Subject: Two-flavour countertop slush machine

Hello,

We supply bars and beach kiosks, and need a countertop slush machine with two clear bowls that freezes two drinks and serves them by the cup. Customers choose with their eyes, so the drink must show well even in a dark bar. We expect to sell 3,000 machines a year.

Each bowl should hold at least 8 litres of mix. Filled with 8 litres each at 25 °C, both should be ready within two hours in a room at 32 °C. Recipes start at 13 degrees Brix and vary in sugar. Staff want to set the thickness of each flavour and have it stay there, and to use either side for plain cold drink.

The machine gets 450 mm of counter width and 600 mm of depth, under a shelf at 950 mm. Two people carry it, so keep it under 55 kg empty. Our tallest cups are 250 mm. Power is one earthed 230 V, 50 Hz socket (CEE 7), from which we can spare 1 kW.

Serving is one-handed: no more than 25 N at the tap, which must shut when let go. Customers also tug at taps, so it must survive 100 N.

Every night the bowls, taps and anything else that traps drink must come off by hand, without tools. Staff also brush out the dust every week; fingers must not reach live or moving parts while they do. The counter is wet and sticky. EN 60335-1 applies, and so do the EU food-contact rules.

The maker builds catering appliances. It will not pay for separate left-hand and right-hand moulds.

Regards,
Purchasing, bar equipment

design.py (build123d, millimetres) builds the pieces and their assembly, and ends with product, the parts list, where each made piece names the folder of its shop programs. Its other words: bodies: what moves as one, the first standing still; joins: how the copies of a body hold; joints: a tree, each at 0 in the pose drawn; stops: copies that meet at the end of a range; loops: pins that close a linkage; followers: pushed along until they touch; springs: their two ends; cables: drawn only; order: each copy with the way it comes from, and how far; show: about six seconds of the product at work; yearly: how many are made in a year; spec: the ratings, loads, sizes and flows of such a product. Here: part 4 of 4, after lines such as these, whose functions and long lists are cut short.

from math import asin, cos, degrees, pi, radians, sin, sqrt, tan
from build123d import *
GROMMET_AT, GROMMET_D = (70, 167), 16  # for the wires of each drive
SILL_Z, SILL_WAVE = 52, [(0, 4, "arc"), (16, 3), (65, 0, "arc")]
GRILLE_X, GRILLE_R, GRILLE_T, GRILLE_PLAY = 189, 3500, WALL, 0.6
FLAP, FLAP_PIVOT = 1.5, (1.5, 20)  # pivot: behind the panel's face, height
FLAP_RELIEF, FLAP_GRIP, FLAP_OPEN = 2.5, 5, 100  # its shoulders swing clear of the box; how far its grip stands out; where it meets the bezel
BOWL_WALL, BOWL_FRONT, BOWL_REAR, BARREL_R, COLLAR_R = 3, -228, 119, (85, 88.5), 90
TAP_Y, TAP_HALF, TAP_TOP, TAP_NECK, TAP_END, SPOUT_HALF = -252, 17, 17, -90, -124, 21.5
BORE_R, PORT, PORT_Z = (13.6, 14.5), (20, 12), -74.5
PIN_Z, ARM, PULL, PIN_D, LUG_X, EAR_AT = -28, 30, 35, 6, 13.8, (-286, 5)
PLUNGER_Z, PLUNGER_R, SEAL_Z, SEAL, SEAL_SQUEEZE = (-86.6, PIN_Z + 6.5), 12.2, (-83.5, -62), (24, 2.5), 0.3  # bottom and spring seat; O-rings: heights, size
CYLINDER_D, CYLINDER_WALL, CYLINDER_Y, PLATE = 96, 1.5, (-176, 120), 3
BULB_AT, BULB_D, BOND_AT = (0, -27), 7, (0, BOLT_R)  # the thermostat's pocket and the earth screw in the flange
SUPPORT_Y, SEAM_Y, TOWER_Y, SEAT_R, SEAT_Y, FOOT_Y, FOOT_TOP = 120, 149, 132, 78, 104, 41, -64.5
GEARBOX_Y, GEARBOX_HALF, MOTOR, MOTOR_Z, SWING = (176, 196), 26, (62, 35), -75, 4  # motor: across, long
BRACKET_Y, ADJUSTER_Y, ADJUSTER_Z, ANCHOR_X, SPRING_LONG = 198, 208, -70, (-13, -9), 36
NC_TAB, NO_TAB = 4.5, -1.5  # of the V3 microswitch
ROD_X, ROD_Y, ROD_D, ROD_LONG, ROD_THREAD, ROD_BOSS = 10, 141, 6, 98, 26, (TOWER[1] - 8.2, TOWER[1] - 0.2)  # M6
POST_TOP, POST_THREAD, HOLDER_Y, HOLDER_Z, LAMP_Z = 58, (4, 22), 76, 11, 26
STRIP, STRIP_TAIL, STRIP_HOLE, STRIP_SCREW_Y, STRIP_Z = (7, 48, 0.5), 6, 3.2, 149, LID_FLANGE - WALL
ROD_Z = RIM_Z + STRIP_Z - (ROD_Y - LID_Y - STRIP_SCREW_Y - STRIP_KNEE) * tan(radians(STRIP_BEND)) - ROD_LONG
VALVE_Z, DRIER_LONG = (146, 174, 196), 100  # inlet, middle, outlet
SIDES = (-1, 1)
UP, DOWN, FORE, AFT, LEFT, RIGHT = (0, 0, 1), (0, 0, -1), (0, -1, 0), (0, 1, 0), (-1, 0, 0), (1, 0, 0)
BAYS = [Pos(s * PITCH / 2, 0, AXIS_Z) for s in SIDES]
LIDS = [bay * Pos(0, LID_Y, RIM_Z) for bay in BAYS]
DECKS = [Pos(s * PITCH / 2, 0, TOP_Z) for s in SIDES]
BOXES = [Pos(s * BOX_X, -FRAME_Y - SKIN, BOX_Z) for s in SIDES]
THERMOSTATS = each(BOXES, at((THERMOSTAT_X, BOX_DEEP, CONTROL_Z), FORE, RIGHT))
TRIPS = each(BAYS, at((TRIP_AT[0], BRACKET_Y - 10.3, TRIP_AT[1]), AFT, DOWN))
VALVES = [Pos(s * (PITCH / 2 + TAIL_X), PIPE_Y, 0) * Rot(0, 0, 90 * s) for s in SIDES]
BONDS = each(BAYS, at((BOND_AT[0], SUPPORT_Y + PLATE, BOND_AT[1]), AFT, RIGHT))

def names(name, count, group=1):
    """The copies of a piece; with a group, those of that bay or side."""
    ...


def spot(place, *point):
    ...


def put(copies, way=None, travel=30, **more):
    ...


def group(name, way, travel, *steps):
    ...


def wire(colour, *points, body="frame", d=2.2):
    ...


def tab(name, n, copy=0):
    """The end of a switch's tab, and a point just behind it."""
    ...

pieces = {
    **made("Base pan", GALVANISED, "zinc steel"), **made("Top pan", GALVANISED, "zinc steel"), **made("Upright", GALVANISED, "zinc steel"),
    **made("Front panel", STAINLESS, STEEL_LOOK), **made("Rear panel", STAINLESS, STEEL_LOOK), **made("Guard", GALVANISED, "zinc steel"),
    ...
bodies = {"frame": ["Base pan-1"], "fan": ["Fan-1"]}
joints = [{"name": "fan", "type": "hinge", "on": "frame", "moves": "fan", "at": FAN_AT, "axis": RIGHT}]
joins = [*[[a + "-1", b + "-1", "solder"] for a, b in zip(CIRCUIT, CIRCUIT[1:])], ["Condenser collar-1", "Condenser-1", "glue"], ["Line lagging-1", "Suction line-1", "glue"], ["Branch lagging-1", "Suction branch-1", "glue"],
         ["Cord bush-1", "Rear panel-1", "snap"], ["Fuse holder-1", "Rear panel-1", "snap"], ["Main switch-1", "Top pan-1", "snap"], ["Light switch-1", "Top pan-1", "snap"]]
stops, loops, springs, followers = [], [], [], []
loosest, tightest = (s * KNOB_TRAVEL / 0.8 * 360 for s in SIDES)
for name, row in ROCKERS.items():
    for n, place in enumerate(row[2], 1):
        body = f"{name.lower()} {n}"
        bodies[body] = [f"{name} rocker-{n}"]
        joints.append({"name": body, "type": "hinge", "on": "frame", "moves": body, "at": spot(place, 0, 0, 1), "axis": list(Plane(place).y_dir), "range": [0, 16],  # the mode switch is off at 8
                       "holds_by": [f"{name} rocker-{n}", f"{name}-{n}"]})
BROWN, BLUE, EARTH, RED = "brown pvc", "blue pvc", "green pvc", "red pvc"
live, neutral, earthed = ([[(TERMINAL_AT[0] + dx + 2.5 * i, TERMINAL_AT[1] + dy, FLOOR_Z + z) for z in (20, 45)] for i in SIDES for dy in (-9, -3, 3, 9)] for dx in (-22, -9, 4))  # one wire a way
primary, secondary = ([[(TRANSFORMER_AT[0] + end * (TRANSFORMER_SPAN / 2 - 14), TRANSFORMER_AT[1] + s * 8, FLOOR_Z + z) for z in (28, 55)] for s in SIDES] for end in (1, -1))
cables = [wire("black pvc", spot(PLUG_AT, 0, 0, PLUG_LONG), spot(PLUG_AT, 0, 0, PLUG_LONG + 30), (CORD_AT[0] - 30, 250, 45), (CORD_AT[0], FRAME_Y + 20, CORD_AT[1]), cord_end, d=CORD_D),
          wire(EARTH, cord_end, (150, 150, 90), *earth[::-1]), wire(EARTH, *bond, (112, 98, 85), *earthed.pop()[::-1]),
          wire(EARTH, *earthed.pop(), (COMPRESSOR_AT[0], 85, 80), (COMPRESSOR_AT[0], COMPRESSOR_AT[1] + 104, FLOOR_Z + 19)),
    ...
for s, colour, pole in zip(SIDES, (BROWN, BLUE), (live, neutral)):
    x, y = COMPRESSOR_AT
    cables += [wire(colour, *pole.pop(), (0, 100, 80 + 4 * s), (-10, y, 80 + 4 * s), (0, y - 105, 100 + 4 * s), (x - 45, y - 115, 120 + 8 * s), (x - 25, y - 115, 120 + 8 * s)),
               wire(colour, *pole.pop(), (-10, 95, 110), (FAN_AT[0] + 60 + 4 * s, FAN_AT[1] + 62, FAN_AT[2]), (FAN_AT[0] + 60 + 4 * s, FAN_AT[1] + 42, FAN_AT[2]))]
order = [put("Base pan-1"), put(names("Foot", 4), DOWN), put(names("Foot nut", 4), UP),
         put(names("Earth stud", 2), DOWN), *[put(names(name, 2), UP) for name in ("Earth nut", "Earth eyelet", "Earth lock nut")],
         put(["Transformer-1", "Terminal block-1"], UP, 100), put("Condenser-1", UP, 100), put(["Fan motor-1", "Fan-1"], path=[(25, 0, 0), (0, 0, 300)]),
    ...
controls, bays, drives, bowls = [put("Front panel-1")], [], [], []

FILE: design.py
for n, (s, bay, lid) in enumerate(zip(SIDES, BAYS, LIDS), 1):
    def c(name):
        return f"{name}-{n}"

    def two(name):
        return names(name, 2, n)

    def joint(name, kind, point, axis, copies, **more):
        bodies[f"{name} {n}"] = copies
        joints.append({"name": f"{name} {n}", "type": kind, "on": "frame", "moves": f"{name} {n}", "at": point, "axis": axis, **more})

    pivot_pin, lift_pin = two("Tap pin")
    inner, outer = ("Long tail", "Short tail")[::s]
    joint("auger", "hinge", spot(bay, 0, 0, 0), AFT, [c("Shaft"), c("Circlip"), c("Auger"), c("Bell seal"), c("Gearmotor output")])
    joint("swing", "hinge", spot(bay, 0, BRACKET_Y, 0), FORE, [c("Gearmotor")], range=[0, SWING])
    joint("trip", "hinge", spot(TRIPS[n - 1], -11.5, 8.2, 5.15), FORE, [c("Microswitch lever")], range=[0, 6.8])
    joint("thickness", "screw", spot(bay, SPRING_LONG, ADJUSTER_Y, ADJUSTER_Z), LEFT, [c("Thickness knob")], range=[loosest, tightest], pitch=0.8,
          holds_by=[c("Thickness knob"), c("Thickness spring")])
    joint("thermostat", "hinge", spot(THERMOSTATS[n - 1], 0, 0, 0), AFT, [c("Thermostat spindle")], range=[0, 270], holds_by=[c("Thermostat spindle"), c("Thermostat")])
    joint("tap", "hinge", spot(bay, 0, TAP_Y - ARM, PIN_Z), RIGHT, [c("Lever"), pivot_pin, lift_pin, *two("Pin O-ring")], range=[0, PULL])
    joint("plunger", "slide", spot(bay, 0, TAP_Y, PIN_Z), UP, [c("Plunger"), c("Tap spring"), *two("Plunger O-ring")], range=[0, ARM * sin(radians(PULL))])
    joint("flap", "hinge", spot(BOXES[n - 1], 0, *FLAP_PIVOT), LEFT, [c("Flap")], range=[0, FLAP_OPEN], holds_by="hand")
    joint("lid", "slide", spot(lid, 0, 0, 0), UP, [c("Lid shell"), c("Lid plate")] + [k for name in (
        "Lid window", "Lid screw", "Lamp holder", "Holder screw", "Lamp", "Contact strip", "Strip screw") for k in two(name)], range=[0, 60], loose=True)
    stops += [{"joint": f"tap {n}", "at": a, "between": [lift_pin, c("Bowl")]} for a in (0, PULL)]
    stops += [{"joint": f"swing {n}", "at": 0, "between": [c("Gearmotor"), two("Stop nut")[1]]}, {"joint": f"swing {n}", "at": SWING, "between": [c("Gearmotor"), c("Bracket")]},
              {"joint": f"thickness {n}", "at": loosest, "between": [c("Thickness knob"), c("End nut")]},
              {"joint": f"thickness {n}", "at": tightest, "between": [c("Thickness knob"), c("Drive cover")]}, *[{"joint": f"flap {n}", "at": a, "between": [c("Flap"), c("Switch box")]} for a in (0, FLAP_OPEN)]]
    loops.append({"between": [f"plunger {n}", f"tap {n}"], "at": spot(bay, 0, TAP_Y, PIN_Z), "axis": RIGHT, "type": "slot", "along": AFT})
    followers.append({"joint": f"trip {n}", "between": [c("Microswitch lever"), c("Gearmotor")], "toward": -1})
    springs += [{"copy": c("Tap spring"), "from": [f"plunger {n}", spot(bay, 0, TAP_Y, PLUNGER_Z[1])], "to": ["frame", spot(bay, 0, TAP_Y, TAP_TOP - 3)]},
                {"copy": c("Thickness spring"), "from": [f"swing {n}", spot(bay, 0, ADJUSTER_Y, ADJUSTER_Z)], "to": [f"thickness {n}", spot(bay, SPRING_LONG, ADJUSTER_Y, ADJUSTER_Z)]}]
    joins += [[c(a), c(b), how] for a, b, how in (
        ("Cylinder", "End plate", "weld"), ("Cylinder", "Flange", "weld"), ("Shaft tube", "End plate", "weld"), ("Shaft tube", "Flange", "weld"),  # TIG, dressed flush in the bowl
        ("Coil", "Cylinder", "press"),  # wound tight and let go, in heat-conducting paste
        ("Solenoid valve", "Liquid branch", "solder"), ("Capillary", "Solenoid valve", "solder"), (outer, "Capillary", "solder"),
        (outer, "Coil", "solder"), (inner, "Coil", "solder"), (inner, "Suction branch", "solder"),
        ("Foam", "Shaft tube", "glue"), ("Left lagging", "Long tail", "glue"), ("Right lagging", "Short tail", "glue"),  # they stick by themselves
        ("Circlip", "Shaft", "snap"),
        ("Bell seal", "Shaft", "press"), ("Gasket", "Support", "press"),  # both are stretched on by hand
        ("Valve coil", "Solenoid valve", "press"),  # the coil's own clip holds it on the stem
        ("Nose ring", "Bowl", "press"), ("Grid", "Drip tray", "rests"), ("Auger switch", "Switch box", "snap"), ("Mode switch", "Switch box", "snap"))]
    joins += [[c("Liquid branch"), "Liquid cross-1", "solder"], [c("Suction branch"), "Suction cross-1", "solder"], [c("Clinch nut"), "Top pan-1", "press"],
              [c("Switch box"), "Front panel-1", "snap"], *[[k, "Top pan-1", "snap"] for k in two("Grommet")],
              [c("Drip tray"), "Base pan-1", "rests"]]  # it hangs by its hooks
    joins += [[k, c(host), how] for name, host, how in (
        ("Insert", "Deck", "press"), ("Rod insert", "Support", "press"),  # set in hot
        ("Cap O-ring", "Front cap", "press"), ("Cap O-ring", "Shaft tube", "press"), ("Pin O-ring", "Lever", "press"), ("Plunger O-ring", "Plunger", "press"),  # squeezed rubber, which a hand slides out
        ("Screw cap", "Deck", "press"), ("Lid window", "Lid shell", "glue")) for k in two(name)]
    joins += [[a, b, "glue"] for a, b in zip(two("Rod sleeve"), two("Contact rod"))]
    joins += [[a, b, "press"] for a, b in zip(two("Pin O-ring"), two("Tap pin"))]  # stretched into its groove
    joins += [[a, b, "press"] for a, b in zip(two("Lamp"), two("Lamp holder"))]  # a BA15s bayonet

    controls += group(f"switch box {n}", FORE, 70, put(c("Switch box")), put([c("Auger switch"), c("Auger switch rocker")], FORE, 50),
                      put([c("Mode switch"), c("Mode switch rocker")], FORE, 50), put([c("Thermostat"), c("Thermostat spindle")], AFT), put(c("Thermostat nut"), FORE), put(c("Flap"), FORE, 12))
    coil = group(f"coil {n}", AFT, 320, put(c("Coil")), put(c("Long tail"), path=[(-6.3, -0.3, 0), (0, -13, 0), (16.6, 0, -13.4), (0, 290, 0)]),
                 put(c("Short tail"), path=[(6.3, 0.3, 0), (0, 40, 0)]))
    evaporator = group(f"evaporator {n}", AFT, 320, put(c("Shaft tube")), put(c("End plate"), FORE), put(c("Cylinder"), AFT, 320), *coil, put(c("Flange"), AFT, 50),
                       put(c("Foam"), in_place="poured"))
    pivot, lift = (group(pin.lower(), RIGHT, 60, put(pin), put(ring, LEFT, 60)) for pin, ring in zip(two("Tap pin"), two("Pin O-ring")))
    bays += [*group(f"deck {n}", UP, 60, put(c("Deck")), put(two("Insert"), FORE, 15)), put(two("Deck screw"), UP, 60), put(two("Screw cap"), UP, 15),
             *group(f"freezer {n}", UP, 200, put(c("Support")), put(two("Rod insert"), UP, 15), put(two("Contact rod"), UP, 25), put(two("Rod nut"), DOWN, 15), put(two("Rod sleeve"), UP, 80),
                    *evaporator, put(names("Flange screw", 4, n), AFT, 50)),
             put(two("Support screw"), UP, 60), *[put(screw, path=[(0, 0, -92), (s * 40, 0, 0) if k == s else (0, 70, 0)]) for k, screw in zip(SIDES, two("Tie screw"))]]
    drives += [put(two("Grommet"), UP, 15), put(f"Earth eyelet-{n + 2}", AFT), put(c("Bond washer"), AFT), put(c("Bond screw"), AFT),
               *group(f"cap {n}", FORE, 25, put(c("Front cap")), *[put(ring, AFT, 20) for ring in two("Cap O-ring")]),
               put(c("Threaded ring"), AFT, 30), put(c("Shaft"), FORE, 420), put(c("Circlip"), AFT, 50),
               put([c("Left lagging"), c("Right lagging")], in_place="wound"), put(c("Valve coil"), (-s, 0, 0), 35), put([c("Gearmotor"), c("Gearmotor output")], AFT, 70),
               *group(f"bracket {n}", AFT, 100, put(c("Bracket")), put([c("Microswitch"), c("Microswitch lever")], FORE, 80), put(two("Microswitch screw"), FORE, 25),
                      put(c("Adjusting screw"), LEFT, 100), *[put(nut, RIGHT, 90) for nut in two("Stop nut")],
                      put(c("Thickness spring"), RIGHT, 80), put(c("Thickness knob"), RIGHT, 45), put(c("End nut"), RIGHT, 25)),
               put(two("Bracket screw"), AFT, 100), put(c("Drive cover"), AFT, 80), put(two("Cover screw"), AFT, 30)]
    bowls += [put(c("Side panel"), (s, 0, 0), 50), put(names("Side screw", 4, n), (s, 0, 0), 25),
              put(c("Grille"), turn={"at": [s * GRILLE_X, 0, SILL_Z], "axis": AFT, "angle": s * 20}, path=[(s * 3, 0, 8.5), (s * 30, 0, 0)]), put(c("Grille knob"), (s, 0, 0), 20),
              put(c("Gasket"), FORE, 360), put(c("Bell seal"), FORE, 40), put(c("Auger"), FORE, 330),
              *group(f"bowl {n}", FORE, 370, put(c("Bowl")), put(c("Nose ring"), AFT, 370), put(c("Lever"), FORE, 70), *pivot,
                     put(c("Tap spring"), DOWN, 150), *group(f"plunger {n}", DOWN, 120, put(c("Plunger")), *[put(ring, DOWN, 40) for ring in two("Plunger O-ring")[::-1]]), *lift), put(two("Bowl knob"), FORE, 16),
              *group(f"lid {n}", UP, 40, put(c("Lid plate")), put(two("Lamp holder") + two("Contact strip"), UP), put(two("Holder screw") + two("Strip screw"), UP),
                     put(two("Lamp")[0], FORE), put(two("Lamp")[1], AFT), put(c("Lid shell"), UP, 80),
                     put(two("Lid window")[0], FORE, 70), put(two("Lid window")[1], AFT, 70), put(two("Lid screw"), UP, 85)),
              put(c("Drip tray"), path=[(0, 0, 4.5), (0, -30, 0)]), put(c("Grid"), UP, 15)]

    def grommet(k, core):
        """Up through a grommet: mains on the right, 12 V on the left."""
        place = DECKS[n - 1] * Pos(k * GROMMET_AT[0], GROMMET_AT[1])
        return [spot(place, 0, -50, -24)] + [spot(place * Rot(0, 0, 60 * core), 3, 0, z) for z in (-20, 12)]

    beside = spot(bay, GROMMET_AT[0], GROMMET_AT[1], -70)
    supply, switched = (tab("Auger switch", k, n - 1) for k in (0, 1))
    slush, common, drink = (tab("Mode switch", k, n - 1) for k in range(3))
    cold, warm = ([spot(THERMOSTATS[n - 1], 8 * k, 0, z) for z in (-34, -48)] for k in SIDES)
    motor = [[spot(bay, MOTOR[0] / 2 + x, GEARBOX_Y[0] - 6, MOTOR_Z + 8 * k) for x in (8, 20)] for k in SIDES]
    trip_in, trip_out = [spot(TRIPS[n - 1], -9, y, 5.15) for y in (-16, -24)], [spot(TRIPS[n - 1], x, NC_TAB, 5.15) for x in (22, 30)]
    valve = [[spot(VALVES[n - 1], 7 * k, y, VALVE_Z[1] + z) for y, z in ((27, -24), (27, -38), (55, -38))] for k in SIDES]
    rise, loom = [(30, 105, 120), (s * 36, 110, 280)], [(s * 72, 80, 376), (s * 88, -50, 378), (s * 92, -104, 377)]
    cables += [wire(BROWN, *live.pop(), *rise, *loom, *supply[::-1]), wire(BROWN, *switched, *common[::-1]),
               wire(BROWN, *switched, *loom[::-1], *grommet(1, 0), *motor[0][::-1]), wire(BLUE, *neutral.pop(), *rise, *grommet(1, 1), *motor[1][::-1]),
               wire(BROWN, *slush, *loom[::-1], *grommet(1, 2), beside, *trip_in[::-1]), wire(BROWN, *drink, *cold[::-1]),
               wire(BROWN, *warm, *loom[::-1], *grommet(1, 3), beside, *trip_in[::-1]), wire(BROWN, *trip_out, beside, *grommet(1, 4)[:0:-1], (s * 75, 176, 290), *valve[1][::-1]),
               wire(BLUE, *neutral.pop(), (s * 70, 125, 110), *valve[0][::-1]),
               wire(EARTH, *earthed.pop(), *rise, *grommet(1, 5), beside, spot(bay, 78, 160, 20), spot(BONDS[n - 1], 35, 0, 10), spot(BONDS[n - 1], 11, 0, 1.65)),
               wire(EARTH, *earthed.pop(), *rise, *grommet(1, 5.5), beside, spot(bay, 40, 168, 15), spot(bay, 15, GEARBOX_Y[0], 15)),
               wire(EARTH, *earthed.pop(), *rise, *loom, *[spot(THERMOSTATS[n - 1], 0, -12, z) for z in (-42, -26)]),
               wire("copper", spot(THERMOSTATS[n - 1], 0, 12, -26), *loom[::-1], *grommet(-1, 3), spot(bay, -66, 160, -70), spot(bay, -56, 131, -42), spot(bay, -12, 133, -34),
                    *[spot(bay, BULB_AT[0], y, BULB_AT[1]) for y in (SUPPORT_Y + PLATE, SEAT_Y, CYLINDER_Y[0] + PLATE)], d=1.5)]
    for k, pole in zip(SIDES, secondary):
        cables.append(wire(RED, *pole, *rise, *grommet(-1, k), spot(bay, -76, 165, -70), spot(bay, -76, 155, 25),
                           spot(bay, k * ROD_X, ROD_Y, 110), spot(bay, k * ROD_X, ROD_Y, ROD_Z)))
        for end in SIDES:
            cables.append(wire(RED, spot(lid, k * ROD_X, STRIP_SCREW_Y, STRIP_Z + 2.9), spot(lid, k * 22, 130, 10), spot(lid, k * 20, end * HOLDER_Y, 14),
                               spot(lid, k * 5, end * (HOLDER_Y + 7), LAMP_Z), body=f"lid {n}", d=1.6))

order += [*group("front", FORE, 80, *controls), put(names("Front screw", 2), UP, 15), *bays, *drives,
          put("Branch lagging-1", in_place="wound"), put("Line lagging-1", in_place="wound"), put("Guard-1", RIGHT), put([f"Rivet-{n}" for n in range(17, 21)], RIGHT, 12), put("Condenser collar-1", in_place="wound"),
          *group("rear", AFT, 30, put("Rear panel-1"), put(["Cord bush-1", "Fuse holder-1"], AFT, 50)), put(names("Rear screw", 4), AFT, 15), put(["Plug-1", "Plug contacts-1"], AFT), *bowls]

product = {
    "name": "Two-bowl slush machine", "yearly": 3000, "pieces": pieces, "bodies": bodies, "joins": joins, "joints": joints, "stops": stops, "loops": loops,
    "followers": followers, "springs": springs, "cables": cables, "order": order,
    "show": [{"move": {"lid 1": 60, "lid 2": 60}, "seconds": 0.5}, {"move": {"lid 1": 0, "lid 2": 0}, "seconds": 0.5},
             {"move": {"main switch 1": 16, "light switch 1": 16, "auger switch 1": 16, "auger switch 2": 16}, "light": True, "seconds": 0.5},
             {"move": {"auger 1": 180, "auger 2": 180, "fan": 720}, "seconds": 1, "steady": True},
             {"move": {"auger 1": 360, "auger 2": 360, "fan": 1440, "tap 2": PULL, "flap 1": 80}, "seconds": 1, "steady": True},
             {"move": {"auger 1": 540, "auger 2": 540, "fan": 2160, "swing 2": SWING}, "seconds": 1, "steady": True},
             {"move": {"auger 1": 900, "auger 2": 900, "fan": 3600, "tap 2": 0, "flap 1": 0, "swing 2": 0}, "seconds": 2, "steady": True}],
    "spec": {"size": [400, None, 840], "volts": 230, "watts": 850,
             "work": [{"drive": f"tap {n}", "by": "hand", "out": f"plunger {n}", "travel": 17} for n in (1, 2)],
             "loads": [{"joint": "auger 2", "newton_metres": 8}, {"joint": "tap 2", "newtons": 100}],  # the gearmotor's rating, and a hard pull; both bays are alike
             "flows": [{"of": "slush", "in": spot(bay, 0, BOWL_FRONT + 8, PORT_Z + 4), "out": spot(bay, 0, TAP_Y, TAP_END + 3),
                        "open": {f"tap {n}": PULL}, "shut": {f"tap {n}": 0}, "bore": 10} for n, bay in enumerate(BAYS, 1)]},
}
